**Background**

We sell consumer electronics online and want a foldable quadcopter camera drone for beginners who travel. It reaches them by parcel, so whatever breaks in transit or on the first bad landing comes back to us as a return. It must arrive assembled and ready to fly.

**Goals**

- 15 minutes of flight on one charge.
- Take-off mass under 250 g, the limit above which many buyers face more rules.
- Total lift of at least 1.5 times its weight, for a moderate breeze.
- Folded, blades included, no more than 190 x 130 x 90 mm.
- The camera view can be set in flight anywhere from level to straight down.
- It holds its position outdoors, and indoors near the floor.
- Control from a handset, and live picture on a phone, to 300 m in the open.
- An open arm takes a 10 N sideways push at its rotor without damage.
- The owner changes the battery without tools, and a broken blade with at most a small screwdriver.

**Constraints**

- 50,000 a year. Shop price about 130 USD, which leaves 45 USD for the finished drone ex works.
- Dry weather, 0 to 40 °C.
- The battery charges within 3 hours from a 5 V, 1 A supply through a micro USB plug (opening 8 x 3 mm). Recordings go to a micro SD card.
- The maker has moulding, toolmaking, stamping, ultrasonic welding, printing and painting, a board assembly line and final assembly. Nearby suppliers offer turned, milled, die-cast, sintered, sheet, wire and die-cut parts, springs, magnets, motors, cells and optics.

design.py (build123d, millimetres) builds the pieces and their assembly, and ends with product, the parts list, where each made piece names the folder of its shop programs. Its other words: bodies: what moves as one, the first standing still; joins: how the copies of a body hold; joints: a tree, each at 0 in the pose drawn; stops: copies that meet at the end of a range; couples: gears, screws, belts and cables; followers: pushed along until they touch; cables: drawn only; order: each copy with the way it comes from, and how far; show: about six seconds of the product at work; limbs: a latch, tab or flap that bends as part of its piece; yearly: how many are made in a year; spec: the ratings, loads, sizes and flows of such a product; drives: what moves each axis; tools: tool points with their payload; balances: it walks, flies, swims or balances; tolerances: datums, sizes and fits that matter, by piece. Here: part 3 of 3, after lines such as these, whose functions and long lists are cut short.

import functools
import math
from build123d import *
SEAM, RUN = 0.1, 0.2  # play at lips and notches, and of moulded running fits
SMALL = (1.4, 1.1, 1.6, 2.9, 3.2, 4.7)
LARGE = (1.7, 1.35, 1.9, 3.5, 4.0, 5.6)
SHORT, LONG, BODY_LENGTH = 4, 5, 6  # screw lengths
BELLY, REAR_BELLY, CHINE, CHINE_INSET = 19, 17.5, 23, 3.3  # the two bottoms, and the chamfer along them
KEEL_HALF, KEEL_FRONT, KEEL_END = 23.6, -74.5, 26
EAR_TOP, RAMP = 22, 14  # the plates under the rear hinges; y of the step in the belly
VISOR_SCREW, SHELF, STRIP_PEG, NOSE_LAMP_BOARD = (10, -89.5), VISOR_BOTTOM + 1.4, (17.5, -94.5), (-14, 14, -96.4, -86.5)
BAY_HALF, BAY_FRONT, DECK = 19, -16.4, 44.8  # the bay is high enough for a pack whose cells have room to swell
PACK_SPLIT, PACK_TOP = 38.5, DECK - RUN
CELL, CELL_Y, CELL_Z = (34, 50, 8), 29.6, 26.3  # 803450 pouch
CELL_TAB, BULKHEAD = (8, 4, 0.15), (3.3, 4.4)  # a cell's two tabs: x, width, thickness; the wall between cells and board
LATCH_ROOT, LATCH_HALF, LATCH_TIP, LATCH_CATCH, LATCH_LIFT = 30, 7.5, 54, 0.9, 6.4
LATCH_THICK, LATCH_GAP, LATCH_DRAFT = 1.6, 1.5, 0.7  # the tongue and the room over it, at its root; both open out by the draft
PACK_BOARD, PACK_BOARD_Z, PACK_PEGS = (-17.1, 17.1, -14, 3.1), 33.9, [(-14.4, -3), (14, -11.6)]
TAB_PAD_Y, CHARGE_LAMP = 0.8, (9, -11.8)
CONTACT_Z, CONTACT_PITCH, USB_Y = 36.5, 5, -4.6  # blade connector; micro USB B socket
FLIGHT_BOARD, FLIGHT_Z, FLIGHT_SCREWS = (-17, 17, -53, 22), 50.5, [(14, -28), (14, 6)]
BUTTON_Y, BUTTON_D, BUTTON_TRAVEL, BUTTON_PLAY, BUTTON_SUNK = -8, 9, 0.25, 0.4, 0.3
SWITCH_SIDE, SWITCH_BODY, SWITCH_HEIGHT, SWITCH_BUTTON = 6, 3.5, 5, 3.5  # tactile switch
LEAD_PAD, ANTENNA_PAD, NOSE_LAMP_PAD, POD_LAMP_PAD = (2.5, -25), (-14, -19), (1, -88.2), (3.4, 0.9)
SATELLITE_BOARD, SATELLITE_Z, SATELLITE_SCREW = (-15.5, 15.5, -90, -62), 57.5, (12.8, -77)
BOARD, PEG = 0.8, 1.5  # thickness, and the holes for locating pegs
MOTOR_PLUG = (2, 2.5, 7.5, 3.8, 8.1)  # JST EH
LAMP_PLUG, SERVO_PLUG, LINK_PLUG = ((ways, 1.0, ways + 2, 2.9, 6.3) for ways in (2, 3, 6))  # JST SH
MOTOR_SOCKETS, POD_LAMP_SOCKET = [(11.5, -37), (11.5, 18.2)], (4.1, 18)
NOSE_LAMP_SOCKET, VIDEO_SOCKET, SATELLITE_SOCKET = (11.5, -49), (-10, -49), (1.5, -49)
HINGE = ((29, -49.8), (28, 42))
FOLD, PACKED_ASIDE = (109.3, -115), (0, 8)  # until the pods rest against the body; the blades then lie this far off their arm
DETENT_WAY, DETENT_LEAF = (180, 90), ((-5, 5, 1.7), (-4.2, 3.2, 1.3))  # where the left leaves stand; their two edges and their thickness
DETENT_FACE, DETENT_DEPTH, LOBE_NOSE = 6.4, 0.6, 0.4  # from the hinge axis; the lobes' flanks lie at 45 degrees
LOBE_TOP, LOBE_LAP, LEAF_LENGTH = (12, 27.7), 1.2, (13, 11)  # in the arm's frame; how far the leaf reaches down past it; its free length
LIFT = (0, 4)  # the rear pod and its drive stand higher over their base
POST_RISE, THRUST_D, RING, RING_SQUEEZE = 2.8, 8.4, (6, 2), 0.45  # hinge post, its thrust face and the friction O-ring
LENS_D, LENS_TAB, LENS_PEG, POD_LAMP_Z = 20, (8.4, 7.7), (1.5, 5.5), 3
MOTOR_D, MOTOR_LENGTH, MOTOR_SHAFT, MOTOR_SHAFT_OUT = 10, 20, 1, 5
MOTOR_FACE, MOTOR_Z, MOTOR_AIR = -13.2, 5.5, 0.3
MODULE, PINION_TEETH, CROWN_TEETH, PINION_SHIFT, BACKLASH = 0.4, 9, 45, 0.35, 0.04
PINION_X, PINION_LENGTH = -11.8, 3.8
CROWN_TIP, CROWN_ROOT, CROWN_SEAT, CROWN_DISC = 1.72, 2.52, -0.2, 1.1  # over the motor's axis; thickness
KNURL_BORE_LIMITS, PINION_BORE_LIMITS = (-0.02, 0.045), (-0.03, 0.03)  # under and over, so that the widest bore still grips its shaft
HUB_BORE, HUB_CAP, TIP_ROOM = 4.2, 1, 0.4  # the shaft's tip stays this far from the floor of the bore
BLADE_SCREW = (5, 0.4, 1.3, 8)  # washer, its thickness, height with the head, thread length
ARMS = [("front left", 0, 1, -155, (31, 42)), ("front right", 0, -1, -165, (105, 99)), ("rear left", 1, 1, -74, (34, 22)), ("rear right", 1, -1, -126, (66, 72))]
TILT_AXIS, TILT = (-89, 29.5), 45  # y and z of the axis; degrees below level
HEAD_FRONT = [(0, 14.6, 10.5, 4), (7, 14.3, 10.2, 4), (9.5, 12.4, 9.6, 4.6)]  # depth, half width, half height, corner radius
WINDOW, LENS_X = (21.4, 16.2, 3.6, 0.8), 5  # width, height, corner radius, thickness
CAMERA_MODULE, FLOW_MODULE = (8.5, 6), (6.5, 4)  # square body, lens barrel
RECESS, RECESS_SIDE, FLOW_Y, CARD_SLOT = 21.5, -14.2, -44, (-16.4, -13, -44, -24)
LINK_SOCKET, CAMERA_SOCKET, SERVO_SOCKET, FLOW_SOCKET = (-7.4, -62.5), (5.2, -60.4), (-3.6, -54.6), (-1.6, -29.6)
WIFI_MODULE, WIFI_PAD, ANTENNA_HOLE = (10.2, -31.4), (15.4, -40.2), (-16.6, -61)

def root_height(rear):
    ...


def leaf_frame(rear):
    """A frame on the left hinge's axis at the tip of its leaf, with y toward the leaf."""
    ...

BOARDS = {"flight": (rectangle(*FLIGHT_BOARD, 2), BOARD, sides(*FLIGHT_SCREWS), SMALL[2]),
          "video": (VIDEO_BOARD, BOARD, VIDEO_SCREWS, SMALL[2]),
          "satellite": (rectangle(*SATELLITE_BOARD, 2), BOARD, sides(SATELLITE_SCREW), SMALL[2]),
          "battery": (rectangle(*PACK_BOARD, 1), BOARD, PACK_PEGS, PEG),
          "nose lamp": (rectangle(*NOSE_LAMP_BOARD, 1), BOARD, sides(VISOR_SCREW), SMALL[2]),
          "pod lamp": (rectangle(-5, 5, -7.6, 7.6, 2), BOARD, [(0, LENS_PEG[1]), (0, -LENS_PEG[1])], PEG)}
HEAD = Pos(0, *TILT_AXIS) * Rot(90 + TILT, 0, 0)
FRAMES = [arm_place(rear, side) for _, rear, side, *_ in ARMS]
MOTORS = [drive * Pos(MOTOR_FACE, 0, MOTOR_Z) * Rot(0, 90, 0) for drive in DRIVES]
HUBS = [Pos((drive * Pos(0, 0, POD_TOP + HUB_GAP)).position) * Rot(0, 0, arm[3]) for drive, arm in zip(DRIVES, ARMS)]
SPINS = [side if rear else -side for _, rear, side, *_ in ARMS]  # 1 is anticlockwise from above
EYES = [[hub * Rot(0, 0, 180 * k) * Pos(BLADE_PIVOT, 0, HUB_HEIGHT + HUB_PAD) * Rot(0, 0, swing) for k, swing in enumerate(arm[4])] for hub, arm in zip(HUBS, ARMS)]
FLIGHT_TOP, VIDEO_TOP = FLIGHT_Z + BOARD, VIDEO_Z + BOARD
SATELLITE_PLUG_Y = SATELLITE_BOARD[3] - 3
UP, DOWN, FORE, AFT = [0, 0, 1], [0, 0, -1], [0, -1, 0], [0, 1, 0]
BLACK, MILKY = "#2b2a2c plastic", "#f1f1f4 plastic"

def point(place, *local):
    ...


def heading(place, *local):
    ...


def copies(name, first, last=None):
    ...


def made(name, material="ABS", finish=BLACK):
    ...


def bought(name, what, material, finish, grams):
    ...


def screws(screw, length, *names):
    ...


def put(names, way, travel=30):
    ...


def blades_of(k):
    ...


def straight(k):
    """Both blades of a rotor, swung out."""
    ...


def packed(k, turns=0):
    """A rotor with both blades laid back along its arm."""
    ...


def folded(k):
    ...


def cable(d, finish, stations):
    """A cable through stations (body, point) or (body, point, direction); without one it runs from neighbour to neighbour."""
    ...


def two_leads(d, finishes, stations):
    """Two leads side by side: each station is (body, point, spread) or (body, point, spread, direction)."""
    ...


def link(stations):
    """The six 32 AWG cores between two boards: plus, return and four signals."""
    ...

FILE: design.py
def arm_leads(k):
    """Motor leads, and in the rear arms lamp leads: along the arm, round the hinge's sleeve, out of the drum and in a loop to their sockets."""
    name, rear, side, *_ = ARMS[k]
    frame, flat, tall, tail = FRAMES[k], (0, 0.5, 0), (0, 0, 0.5), MOTOR_FACE - MOTOR_LENGTH + 0.4

    def on_arm(at, spread, *way):
        return f"{name} arm", point(frame, at[0], side * at[1], at[2]), heading(frame, spread[0], side * spread[1], spread[2]), *(heading(frame, x, side * y, z) for x, y, z in way)

    def on_body(at, spread, *way):
        return "body", *((side * x, y, z) for x, y, z in (at, spread, *way))

    x, y = MOTOR_SOCKETS[rear]
    start, top = ((tail, 0, MOTOR_Z + LIFT[rear]), (0, 1.7, 0), (-1, 0, 0)), FLIGHT_TOP + MOTOR_PLUG[4] - 0.5
    colours = ("red pvc", "blue pvc") if SPINS[k] < 0 else ("white pvc", "black pvc")
    if not rear:
        root = [(-75, 2.6), (-88, 10), (-95.4, 14.5), (-98.6, 14.6), (-101.5, 15.2)]
        inside = [start, ((-49, 4, 6.5), flat), ((-64, 1.2, 7.6), (0, 0.35, 0.35)), *(((*at, 8.2), tall) for at in root)]
        loop = [((18, -42.5, 55.5), tall), ((12.5, -43.6, 61), (0.5, 0, 0.2), (-0.2, 0, 1)), ((x, -40.4, 65), (0.7, 0, 0), (0, 1, 0)), ((x, y, top), (MOTOR_PLUG[1] / 2, 0, 0), (0, 0, -1))]
        return two_leads(0.9, colours, [*(on_arm(*s) for s in inside), *(on_body(*s) for s in loop)])
    root = [(-76, -1.2), (-86, -5.2), (-93, -10.8), (-97.4, -13.2), (-100.4, -13.1), (-103.2, -14.1)]
    inside = [start, ((-54, 3.9, 12), flat), ((-66, 1.6, 16.5), (0, 0.35, 0.35)), *(((*at, 20.6), tall) for at in root)]
    loop = [((21.5, 33, 32), (0, 0.5, 0), (-0.1, 0, 1)), ((21.3, 33, 46.5), (0, 0.5, 0), (0, 0, 1)), ((17.5, 27, 59.5), (0.4, 0.3, 0)), ((13.6, 21.2, 64), (0.7, 0, 0)), ((x, y, top), (MOTOR_PLUG[1] / 2, 0, 0), (0, 0, -1))]
    leads = two_leads(0.9, colours, [*(on_arm(*s) for s in inside), *(on_body(*s) for s in loop)])
    # neither lamp board nor socket is mirrored: on both sides the brown lead runs from the plus pad to pin 1
    flat, tall, (x, y) = (0, 0.33, 0), (0, 0, 0.33), POD_LAMP_SOCKET
    inside = [((LENS_PEG[0] - POD_LAMP_PAD[0], 0, POD_LAMP_Z + BOARD), (0, side * POD_LAMP_PAD[1], 0), (-1, 0.6, 0.5)), ((-10, 5.2, 5.4), tall), ((-20, 5.5, 6.2), tall), ((-33, 5.5, 7.4), tall, (-1, 0, 0.1)), ((-42, 5, 10.5), tall),
              ((-54, 4, 14.2), tall), ((-66, 1.6, 18.6), tall), *(((*at, 22.4), tall) for at in root)]
    loop = [((21.5, 35, 34), flat, (-0.1, 0, 1)), ((21.2, 35, 46.5), flat, (0, 0, 1)), ((14, 30, 58.5), (-0.3 * side, 0.2, 0)), ((6.5, 22, 62.5), (-0.4 * side, 0, 0)),
            ((x, y, FLIGHT_TOP + LAMP_PLUG[4] - 0.5), (-0.5 * side, 0, 0), (0, 0, -1))]
    return leads + two_leads(0.6, ("brown pvc", "black pvc"), [*(on_arm(*s) for s in inside), *(on_body(*s) for s in loop)])


def head_cable(d, finish, start, rise, end):
    """From the camera head through its hollow trunnion and along the left strut to the video board."""
    y, z = TILT_AXIS
    return cable(d, finish, [*(("camera", point(HEAD, *at), *(heading(HEAD, *w) for w in way)) for at, *way in start), ("body", (14.4, y - 0.6, z + rise), (1, 0, 0)),
                             ("body", (17.6, y + 3, z + rise), (0, 1, 0)), ("body", (17.35, KEEL_FRONT + 1, z + rise), (0, 1, 0)), *(("body", *s) for s in end)])


def cell_tab(side, upper):
    """A tab from the cell's face through the bulkhead's slot to its pad; the board lies between the two cells' tabs."""
    x, way = side * CELL_TAB[0], (1, -1)[upper]
    return cable(CELL_TAB[2], "nickel", [("battery", (x, CELL_Y - CELL[1] / 2, CELL_Z + (upper + 0.5) * CELL[2]), (0, -1, 0)), ("battery", (x, TAB_PAD_Y, PACK_BOARD_Z + upper * BOARD), (0, -0.5, way))])


def hinge(name, on, moves, at, axis, **more):
    return {"name": name, "type": "hinge", "on": on, "moves": moves, "at": at, "axis": axis, **more}


def detent(name, rear, side):
    """The leaf at one hinge, which bends at the top cover's roof."""
    (x0, x1, thick), frame, length = DETENT_LEAF[rear], leaf_frame(rear), LEAF_LENGTH[rear]
    corners = [point(frame, x0 - 0.5, DETENT_FACE - 0.5, -0.2), point(frame, x1 + 0.5, DETENT_FACE + thick + 0.5, length)]
    (x, y, z), (ax, ay, _) = point(frame, (x0 + x1) / 2, DETENT_FACE + thick / 2, length), heading(frame, 1, 0, 0)
    return {"name": f"{name} detent", "of": "Top cover-1", "box": [[pick(values) for values in zip(*((side * x, y, z) for x, y, z in corners))] for pick in (min, max)],
            "at": [side * x, y, z], "axis": [ax, side * ay, 0], "range": [0, round(math.degrees((DETENT_DEPTH + SEAM) / (length - LOBE_LAP)), 1)]}


bodies = {"body": ["Hull-1"], "camera": ["Camera front-1", "Camera back-1", "Camera window-1", "Main camera-1", "Servo case-1", *copies("Camera screw", 1, 2)],
          "button": ["Power button-1", "Switch plunger-1"], "battery": ["Battery tray-1", "Battery lid-1", *copies("Cell", 1, 2), "Battery board-1", "Battery socket-1"]}
joints = [hinge("camera tilt", "body", "camera", [0, *TILT_AXIS], [1, 0, 0], range=[-TILT, 90 - TILT]),
          {"name": "power button", "type": "slide", "on": "body", "moves": "button", "at": [0, BUTTON_Y, FLIGHT_TOP + SWITCH_HEIGHT], "axis": DOWN, "range": [0, BUTTON_TRAVEL], "holds_by": "hand"},
          {"name": "battery", "type": "slide", "on": "body", "moves": "battery", "at": [0, 20, PACK_SPLIT], "axis": [0, 1, 0], "range": [0, 75], "comes_out": True, "after": {"latch": LATCH_LIFT}, "holds_by": ["Battery tray-1", "Hull-1"]}]
stops = [{"joint": "power button", "at": BUTTON_TRAVEL, "between": ["Switch plunger-1", "Switch body-1"]},
         {"joint": "battery", "at": 0, "between": ["Battery tray-1", "Battery plug-1"]}, {"joint": "latch", "at": LATCH_LIFT, "between": ["latch", "Battery tray-1"]}]
# The servo gives 0.02 N m at stall. A motor gives 1.18 mN m an ampere over 0.1 A, times 5 at 92%: 1.7 A steadily, and 2.3 A at the controller's limit.
# In hover a rotor lifts 0.69 N at 7500 rpm and 7.1 mN m; its motor takes 1.4 A and loses 1.5 W, which the wash through the arm carries off at about 45 K.
# At the limit it lifts 1.15 N at 9700 rpm and 11.9 mN m.
drives = [{"joint": "camera tilt", "by": ["Servo case-1", "Servo horn-1"], "rated": 0.008, "peak": 0.02, "speed": 60}]
joins = [["Power button-1", "Switch plunger-1", "rests"], ["Camera window-1", "Camera front-1", "glue"], ["Main camera-1", "Camera front-1", "glue"], ["Flow camera-1", "Camera base-1", "glue"], ["Servo case-1", "Camera back-1", "glue"],
         ["Battery lid-1", "Battery tray-1", "weld"], ["Cell-1", "Battery tray-1", "glue"], ["Cell-2", "Cell-1", "glue"], ["Battery board-1", "Battery tray-1", "glue"], ["Battery socket-1", "Battery board-1", "solder"],
         ["Battery plug-1", "Deck-1", "press"], ["Patch antenna-1", "Satellite board-1", "solder"], ["Link connector-4", "Satellite board-1", "solder"], ["Barometer foam-1", "Flight board-1", "glue"],
         *([name, "Camera base-1", "glue"] for name in copies("Grille", 1, 2))]
on_video_board = ["Link connector-3", "Servo connector-1", "Camera connector-1", "Flow connector-1", "Card socket-1"]
on_flight_board = [*copies("Motor connector", 1, 4), *copies("Lamp connector", 1, 3), *copies("Link connector", 1, 2), "Switch body-1"]
joins += [[name, "Flight board-1", "solder"] for name in on_flight_board] + [[name, "Video board-1", "solder"] for name in on_video_board]
limbs = [{"name": "latch", "of": "Battery tray-1", "box": [[-LATCH_HALF - 0.4, LATCH_ROOT, BELLY - 0.2], [LATCH_HALF + 0.4, LATCH_TIP + 0.4, EAR_TOP + LATCH_THICK + 0.2]],
          "at": [0, LATCH_ROOT, EAR_TOP + LATCH_THICK / 2], "axis": [1, 0, 0], "range": [0, LATCH_LIFT]}]
couples, followers, arm_groups = [], [], []
for k, (name, rear, side, _, swings) in enumerate(ARMS):
    n, shell, cover = k + 1, f"{name.capitalize()} arm-1", f"{name.capitalize()} cover-1"
    gear, shaft, hub, can, spindle, pinion, pad = (f"{piece}-{n}" for piece in ("Crown gear", "Rotor shaft", "Rotor hub", "Motor can", "Motor shaft", "Pinion", "Motor pad"))
    outer, inner, cover_screws = copies("Bearing outer ring", 2 * n - 1, 2 * n), copies("Bearing inner ring", 2 * n - 1, 2 * n), copies("Arm screw", 5 * n - 4, 5 * n)
    fittings = [f"Pod lens-{n - 2}", f"Pod lamp board-{n - 2}"] if rear else [f"Leg-{n}", f"Leg screw-{n}"]
    bodies |= {f"{name} arm": [shell, cover, can, pad, *outer, *cover_screws, *fittings], f"{name} rotor": [gear, shaft, hub, *inner, *copies("Blade screw", 2 * n - 1, 2 * n)], f"{name} motor": [spindle, pinion]}
    joins += [[gear, shaft, "press"], [hub, shaft, "press"], [pinion, spindle, "press"], [pad, cover, "glue"], *([ring, shell, "press"] for ring in outer)]
    joins += [[ring, shaft, "press"] for ring in inner]  # a push fit on the ground shaft, shut in between gear and hub
    joins += [[fittings[0], cover, "glue"], [fittings[1], fittings[0], "glue"]] * rear
    first = packed(k) if rear else packed(k) | packed(k + 2) | folded(k + 2)
    joints += [hinge(f"{name} fold", "body", f"{name} arm", [side * HINGE[rear][0], HINGE[rear][1], root_height(rear)], UP, range=sorted([0, side * FOLD[rear]]), after=first, holds_by=[f"Friction ring-{n}", shell]),
               hinge(f"{name} rotor", f"{name} arm", f"{name} rotor", point(HUBS[k], 0, 0, 0), UP),
               hinge(f"{name} motor", f"{name} arm", f"{name} motor", point(MOTORS[k], 0, 0, 0), heading(MOTORS[k], 0, 0, 1))]
    # Detent and ring hold an arm open or folded against 2 to 3 N at the rotor, 20 times the rotor's own torque; the click tells the hand to stop.
    # Forced on past its open stop, an arm begins to yield at 15 to 19 N there.
    limbs.append(detent(name, rear, side))
    followers.append({"joint": f"{name} detent", "between": [f"{name} detent", shell], "toward": -1})
    stops += [{"joint": f"{name} fold", "at": 0, "between": [cover if rear else shell, "Hull-1"]}, {"joint": f"{name} fold", "at": side * FOLD[rear], "between": [shell, "Camera base-1"] if rear else [cover, "Top cover-1"]}]
    for m, (blade, swing) in enumerate(zip(blades_of(k), swings)):
        joint, other = f"{name} blade {m + 1}", f"{name} blade {2 - m}"
        bodies[joint] = [blade]
        joints.append(hinge(joint, f"{name} rotor", joint, point(EYES[k][m], 0, 0, 0), UP, range=[-110 - swing, 110 - swing], after={other: straight(k)[other]}, holds_by="load"))
    couples.append({"follows": f"{name} motor", "drive": f"{name} rotor", "ratio": CROWN_TEETH / PINION_TEETH, "between": [pinion, gear]})
    drives.append({"joint": f"{name} rotor", "by": [can, spindle], "rated": 0.0085, "peak": 0.0119, "speed": 58000})
    arm_groups += [{"group": f"{name} gear", "steps": [{"put": [shaft]}, put(gear, UP)]},
                   {"group": f"{name} motor", "steps": [{"put": [can, spindle]}, put(pinion, heading(MOTORS[k], 0, 0, 1), 10)]},
                   {"group": f"{name} cover", "steps": [{"put": [cover]}, put(fittings[0], UP if rear else DOWN, 15), put(fittings[1], UP, 15), put(pad, UP, 15)]},
                   {"group": f"{name} arm", "steps": [{"put": [shell]}, put([outer[0], inner[0]], DOWN), put([outer[1], inner[1]], UP), put(f"@{name} gear", DOWN, 40), put(hub, UP),
                                                      put(f"@{name} motor", DOWN), put(f"@{name} cover", DOWN), put(cover_screws, DOWN)]}]

FORWARD, BACKWARD = heading(HEAD, 0, 0, 1), heading(HEAD, 0, 0, -1)
LINK_TOP, FLAT_Z = FLIGHT_TOP + LINK_PLUG[4] - 0.5, VIDEO_TOP + 0.9

product = {
    "name": "Folding quadcopter camera drone",
    "yearly": 50000,
    "pieces": functools.reduce(dict.__or__, [
        *(made(name) for name in ("Hull", "Top cover", "Deck", "Power button", "Battery tray", "Battery lid", "Camera base", "Yoke cover", "Camera front", "Camera back", "Leg", "Visor")),
        *(made(f"{arm[0].capitalize()} {piece}", "ABS, heat-resistant") for arm in ARMS for piece in ("arm", "cover")),  # they hold the hot motors
        made("Grille", finish="#4a494c plastic"), made("Rotor hub", "acetal (POM)", "#8e8e92 plastic"), made("Motor pad", "rubber EPDM", "black rubber"), made("Light strip", "PC", "#d4d5da plastic"), made("Pod lens", "PC", MILKY), made("Camera window", "acrylic", "clear"),
        made("Anticlockwise blade", "PA6"), made("Clockwise blade", "PA6"), made("Crown gear", "acetal (POM)", "white plastic"), made("Pinion", "PA6", "white plastic"), made("Rotor shaft", "stainless steel 420", "steel"),
        made("Barometer foam", "foam", "black rubber"),
        *(made(f"{name.capitalize()} board", "FR4", "green") for name in BOARDS),
        screws(SMALL, LONG, "Arm screw", "Ledge screw", "Deck screw", "Visor screw", "Camera screw"),
        screws(SMALL, SHORT, "Flight board screw", "Satellite board screw", "Video board screw", "Yoke screw"), screws(LARGE, BODY_LENGTH, "Body screw", "Base screw", "Leg screw"),
        {"Blade screw": {"bought": "washer-head screw 1.7 x 8, thread-forming, washer 5, cross recess", "material": "steel", "finish": "blackened steel", "grams": 0.21,
                         "threads": [{"male": True, "d": LARGE[0], "pitch": -0.765, "from": [0, 0, 0], "to": [0, 0, -BLADE_SCREW[3]]}]}},
        {"Friction ring": {"bought": f"ORING {RING[0]}x{RING[1]}", "material": "rubber NBR", "finish": "black rubber"}},
        bought("Motor can", "coreless motor 10 x 20, knurled shaft 1, 7.4 V, 60000 rpm, 0.52 ohm, 2.3 A", "steel, nickel plated", "nickel", 7.2),
        bought("Motor shaft", "coreless motor 10 x 20, knurled shaft 1, 7.4 V, 60000 rpm, 0.52 ohm, 2.3 A", "stainless steel", "steel", 0.18),
        bought("Bearing outer ring", "ball bearing 682ZZ, 2 x 5 x 2.3", "bearing steel", "steel", 0.14), bought("Bearing inner ring", "ball bearing 682ZZ, 2 x 5 x 2.3", "bearing steel", "steel", 0.05),
        bought("Servo case", "sub-micro servo 1.7 g, plastic gears, 3.3 V, 0.02 N m", "PA6", "black plastic", 1.6), bought("Servo horn", "sub-micro servo 1.7 g, plastic gears, 3.3 V, 0.02 N m", "acetal", "white plastic", 0.1),
        bought("Main camera", "camera module 8.5 x 8.5, 8 megapixels, two MIPI lanes, 2.8 V, with 16-way flat tail", "PC and glass", "grey plastic", 0.8), bought("Flow camera", "optical flow camera module 6.5 x 6.5, 3.3 V, with 8-way flat tail", "PC and glass", "grey plastic", 0.3),
        bought("Cell", "lithium polymer pouch cell 803450, 3.7 V, 1200 mAh, 10 C, with tabs", "foil pouch, lithium polymer", "silver foil", 26.5),
        bought("Battery plug", "battery blade connector 2-way, pitch 5, 15 A, plug", "PBT and brass", "black plastic", 0.6), bought("Battery socket", "battery blade receptacle 2-way, pitch 5, 15 A, for boards", "PBT and brass", "black plastic", 0.6),
        bought("Motor connector", "JST EH 2-way top-entry socket with keyed plug, 3 A", "PA66 and brass", "white plastic", 0.25), bought("Lamp connector", "JST SH 2-way top-entry socket with keyed plug", "PA66 and brass", "white plastic", 0.08),
        bought("Servo connector", "JST SH 3-way top-entry socket with keyed plug", "PA66 and brass", "white plastic", 0.1), bought("Link connector", "JST SH 6-way top-entry socket with keyed plug", "PA66 and brass", "white plastic", 0.17),
        bought("Camera connector", "Hirose FH12 16-way flip-lock socket for flat cable, pitch 0.5", "LCP and bronze", "white plastic", 0.2), bought("Flow connector", "Hirose FH12 8-way flip-lock socket for flat cable, pitch 0.5", "LCP and bronze", "white plastic", 0.12),
        bought("Card socket", "micro SD socket, push-push, upright, with two shell legs", "stainless steel and LCP", "steel", 0.4), bought("Patch antenna", "ceramic patch antenna 18 x 18 x 2, 1575 MHz", "ceramic", "#c9a98b plastic", 3),
        bought("Switch body", "tactile switch 6 x 6 x 5, surface mount, 3.5 N", "pa6", "black plastic", 0.25), bought("Switch plunger", "tactile switch 6 x 6 x 5, surface mount, 3.5 N", "pom", "grey plastic", 0.034),
    ]),
    "tolerances": {name: {"features": [{"at": [0, 0, z], "size": list(limits)}]}
                   for name, z, limits in (("Rotor hub", HUB_BORE / 2, KNURL_BORE_LIMITS), ("Crown gear", CROWN_ROOT, KNURL_BORE_LIMITS), ("Pinion", PINION_LENGTH / 2, PINION_BORE_LIMITS))},
    "bodies": bodies,
    "joins": joins,
    "joints": joints,
    "stops": stops,
    "couples": couples,
    "drives": drives,
    "limbs": limbs,
    "followers": followers,
    "tools": [{"on": "Camera front-1", "at": point(HEAD, LENS_X, 0, HEAD_FRONT[-1][0]), "payload_kg": 0}],
    "balances": True,
    # Rails
    #   7.4 V, 4.5 A in hover and 9.7 A at most: cells, 15 A fuse and protection switches on the battery board, blade connector, 20 AWG leads, flight board.
    #   3.3 V, 1 A: step-down converter on the flight board, which the power key starts and the controller holds on.
    #   0.9 and 1.8 V for the video processor and its memory, 1.2 and 2.8 V for the main camera: regulators on the video board.
    #   5 V, 1 A from USB: the pack's step-up charger, which balances the cells and works the charge lamp.
    # Loads
    #   Four motors: low-side switches Q1 to Q4 with freewheel diodes, EH connectors, 26 AWG leads through the hinges. A shunt under each switch is read in
    #   every pulse; the controller holds each motor to 2.3 A, and shuts off one that reaches its limit of the moment at under half throttle (blocked, it would take 14 A).
    #   From the same reading it reckons each can's heat, and lowers the limit before the can gets too hot for its saddles.
    #   Pod and nose lamps, 7.4 V, 15 to 25 mA each: switch Q5, SH connectors, 30 AWG leads.
    #   Satellite receiver and compass, 3.3 V: six-way link, with a loop that lets the top cover lie beside the hull.
    #   Video board, 3.3 V, 0.7 A: six-way link, which also carries the servo's pulse.
    #   Servo and main camera: through the hollow trunnion to the video board; the camera's tail is slit into a narrow bundle there.
    #   Flow camera: flat tail round the video board's rear edge to its socket on top.
    # There is no stop button: the firmware opens Q1 to Q4, and the pack's protection cuts the supply.
    "cables": [
        *(lead for k in range(len(ARMS)) for lead in arm_leads(k)),
        *two_leads(1.6, ("red silicone", "black silicone"), [("body", (0, BAY_FRONT - 2.2, CONTACT_Z), (CONTACT_PITCH / 2, 0, 0), (0, -1, 0)), ("body", (0, LEAD_PAD[1], CONTACT_Z + 6.4), (LEAD_PAD[0], 0, 0), UP),
                                                             ("body", (0, LEAD_PAD[1], FLIGHT_Z), (LEAD_PAD[0], 0, 0), UP)]),
        # The cells' four flat nickel tabs; the upper cell lies turned over, and the two tabs on the left join them in series
        *(cell_tab(side, upper) for side in (1, -1) for upper in (0, 1)),
        # The nose lamp's pair takes half a turn: the yellow lead runs from the plus pad to pin 1
        *two_leads(0.6, ("yellow pvc", "black pvc"), [("body", (0, NOSE_LAMP_PAD[1], SHELF + BOARD), (NOSE_LAMP_PAD[0], 0, 0), (0, 1, 0.6)), ("body", (12, -80, 53), (0.35, 0, 0)), ("body", (17.5, -66, 54.5), (0, 0, 0.45)),
                                                      ("body", (13, -54, 61.5), (-0.45, 0, 0)), ("body", (*NOSE_LAMP_SOCKET, LINK_TOP), (-0.5, 0, 0), DOWN)]),
        *link([((0, SATELLITE_PLUG_Y, SATELLITE_Z - LINK_PLUG[4] + 0.5), DOWN), ((0, -61.2, 46.1), AFT), ((0, -57.4, 51.5), UP), ((0, -57.4, 62.5), UP), ((0, -52.5, 67.6), AFT), ((0.5, -20, 67.6), AFT),
               ((1, -17.4, 65), DOWN), ((1.5, -20, 62.4), FORE), ((1.5, -44.5, 62.4), FORE), ((*SATELLITE_SOCKET, LINK_TOP), DOWN)]),
        *link([((*LINK_SOCKET, VIDEO_TOP + LINK_PLUG[4] - 0.5), UP), ((-9.5, -58, 52.5), UP), ((-9.6, -58, 58.5), UP), ((-9.8, -53.5, 63.1), AFT), ((*VIDEO_SOCKET, LINK_TOP), DOWN)]),
        head_cable(0.9, "orange pvc", [((0, 0, -2), (1, 0, 0)), ((10, 0.3, -0.4), (1, 0, 0))], 0.9, [((16, -66, 31.7),), ((12, -60.5, 37),), ((1, -55, 40.2), (-1, 0.1, 0)), ((*SERVO_SOCKET, VIDEO_TOP + SERVO_PLUG[4] - 0.5), DOWN)]),
        head_cable(0.2, "amber plastic", [((LENS_X, 0, 1.4), (0.3, 0, -1)), ((10, -1, -1.4), (1, 0, 0))], -0.5,
                   [((14.4, -68.4, FLAT_Z), (-1, 0.2, 0)), ((7.6, -68.2, FLAT_Z), (-1, 0, 0)), ((CAMERA_SOCKET[0], -65.8, FLAT_Z), AFT), ((CAMERA_SOCKET[0], CAMERA_SOCKET[1] - 1, FLAT_Z), AFT)]),
        cable(0.2, "amber plastic", [("body", (0, FLOW_Y + FLOW_MODULE[0] / 2, RECESS + 3), AFT), ("body", (FLOW_SOCKET[0], -24, 26.6), AFT), ("body", (FLOW_SOCKET[0], -22.2, 28.4), UP),
                                     ("body", (FLOW_SOCKET[0], -24, FLAT_Z), FORE), ("body", (FLOW_SOCKET[0], FLOW_SOCKET[1] + 1, FLAT_Z), FORE)]),
        # The wire antennas of Wi-Fi and of the control radio, which end free
        cable(0.9, "white pvc", [("body", (*WIFI_PAD, VIDEO_TOP), (-0.5, -0.2, 1)), ("body", (7, -43, 34)), ("body", (-8, -49.5, 33.5)), ("body", (-12.6, -57.4, 32.5)), ("body", (-15.6, -60.4, 29)),
                                 ("body", (*ANTENNA_HOLE, BELLY + 0.4), DOWN), ("body", (-19.6, -62.8, 16), (-0.9, -0.4, 0)), ("body", (-27, -65.7, 17), (-0.9, -0.35, 0.15))]),
        cable(0.8, "grey pvc", [("body", (*ANTENNA_PAD, FLIGHT_TOP), (-0.3, 0, 1)), ("body", (-19, -14, 56.5), (-0.2, 1, 0)), ("body", (-19.5, 12, 56.5), (0, 1, 0))]),
    ],
    "order": [
        *arm_groups,
        {"group": "head", "steps": [{"put": ["Camera front-1"]}, put("Camera window-1", FORWARD, 10), put("Main camera-1", BACKWARD, 20), put(["Servo case-1", "Servo horn-1"], BACKWARD, 20),
                                    put("Camera back-1", BACKWARD, 20), put(copies("Camera screw", 1, 2), BACKWARD, 20)]},
        {"group": "video board", "steps": [{"put": ["Video board-1"]}, put(on_video_board, UP, 15)]},
        {"group": "camera unit", "steps": [{"put": ["Camera base-1"]}, put("Flow camera-1", UP, 20), put("@video board", UP, 20), put(copies("Video board screw", 1, 3), UP, 20), put("@head", UP),
                                           put("Yoke cover-1", UP, 20), put(copies("Yoke screw", 1, 2), UP, 20), put(copies("Grille", 1, 2), DOWN, 15)]},
        {"group": "deck", "steps": [{"put": ["Deck-1"]}, put("Battery plug-1", DOWN, 15)]},
        {"group": "flight board", "steps": [{"put": ["Flight board-1"]}, put(on_flight_board[:-1], UP, 10), put(["Switch body-1", "Switch plunger-1"], UP, 10), put("Barometer foam-1", UP, 10)]},
        {"group": "satellite board", "steps": [{"put": ["Satellite board-1"]}, put("Patch antenna-1", UP, 10), put("Link connector-4", DOWN, 10)]},
        {"group": "top cover", "steps": [{"put": ["Top cover-1"]}, put("@satellite board", DOWN), put(copies("Satellite board screw", 1, 2), DOWN)]},
        {"group": "battery board", "steps": [{"put": ["Battery board-1"]}, put("Battery socket-1", UP, 10)]},
        {"group": "cells", "steps": [{"put": ["Cell-1"]}, put("Cell-2", UP, 15)]},
        {"group": "pack", "steps": [{"put": ["Battery tray-1"]}, put(["@cells", "@battery board"], UP, 20), put("Battery lid-1", UP, 15)]},  # the tabs are soldered before both go in
        {"put": ["Hull-1"]}, put("@deck", UP, 45), put(copies("Deck screw", 1, 4), UP), put("@flight board", UP), put(copies("Flight board screw", 1, 4), UP), put("Power button-1", UP, 20),
        put("Visor-1", UP, 20), put("Nose lamp board-1", UP, 20), put(copies("Visor screw", 1, 2), UP, 20), put("Light strip-1", UP, 15),
        put("@camera unit", DOWN), put(copies("Base screw", 1, 2), DOWN),
        *(put(f"@{arm[0]} arm", UP, 50) for arm in ARMS), put(copies("Friction ring", 1, 4), UP, 15),
        put("@top cover", UP, 50), put([*copies("Body screw", 1, 6), *copies("Ledge screw", 1, 2)], DOWN, 35),
        *(put(blades_of(k), UP, 15) for k in range(len(ARMS))), put(copies("Blade screw", 1, 8), UP, 15),
        put("@pack", [0, 1, 0], 80),
    ],
    "show": [
        {"light": True, "seconds": 0.3},
        {"move": {f"{arm[0]} rotor": 360 * spin for arm, spin in zip(ARMS, SPINS)} | {joint: at for k in range(4) for joint, at in straight(k).items()} | {"camera tilt": -TILT}, "seconds": 0.8},
        {"move": {f"{arm[0]} rotor": 2160 * spin for arm, spin in zip(ARMS, SPINS)} | {"camera tilt": 90 - TILT}, "seconds": 2, "steady": True},
        {"move": {joint: at for k in range(4) for joint, at in packed(k, 7).items()} | {"camera tilt": -TILT}, "seconds": 0.9},
        {"move": folded(2) | folded(3), "seconds": 1},
        {"move": folded(0) | folded(1), "seconds": 1},
    ],
    "spec": {"grams": 235,
             "volts": 7.4, "watts": 33, "run_hours": 0.25},
}
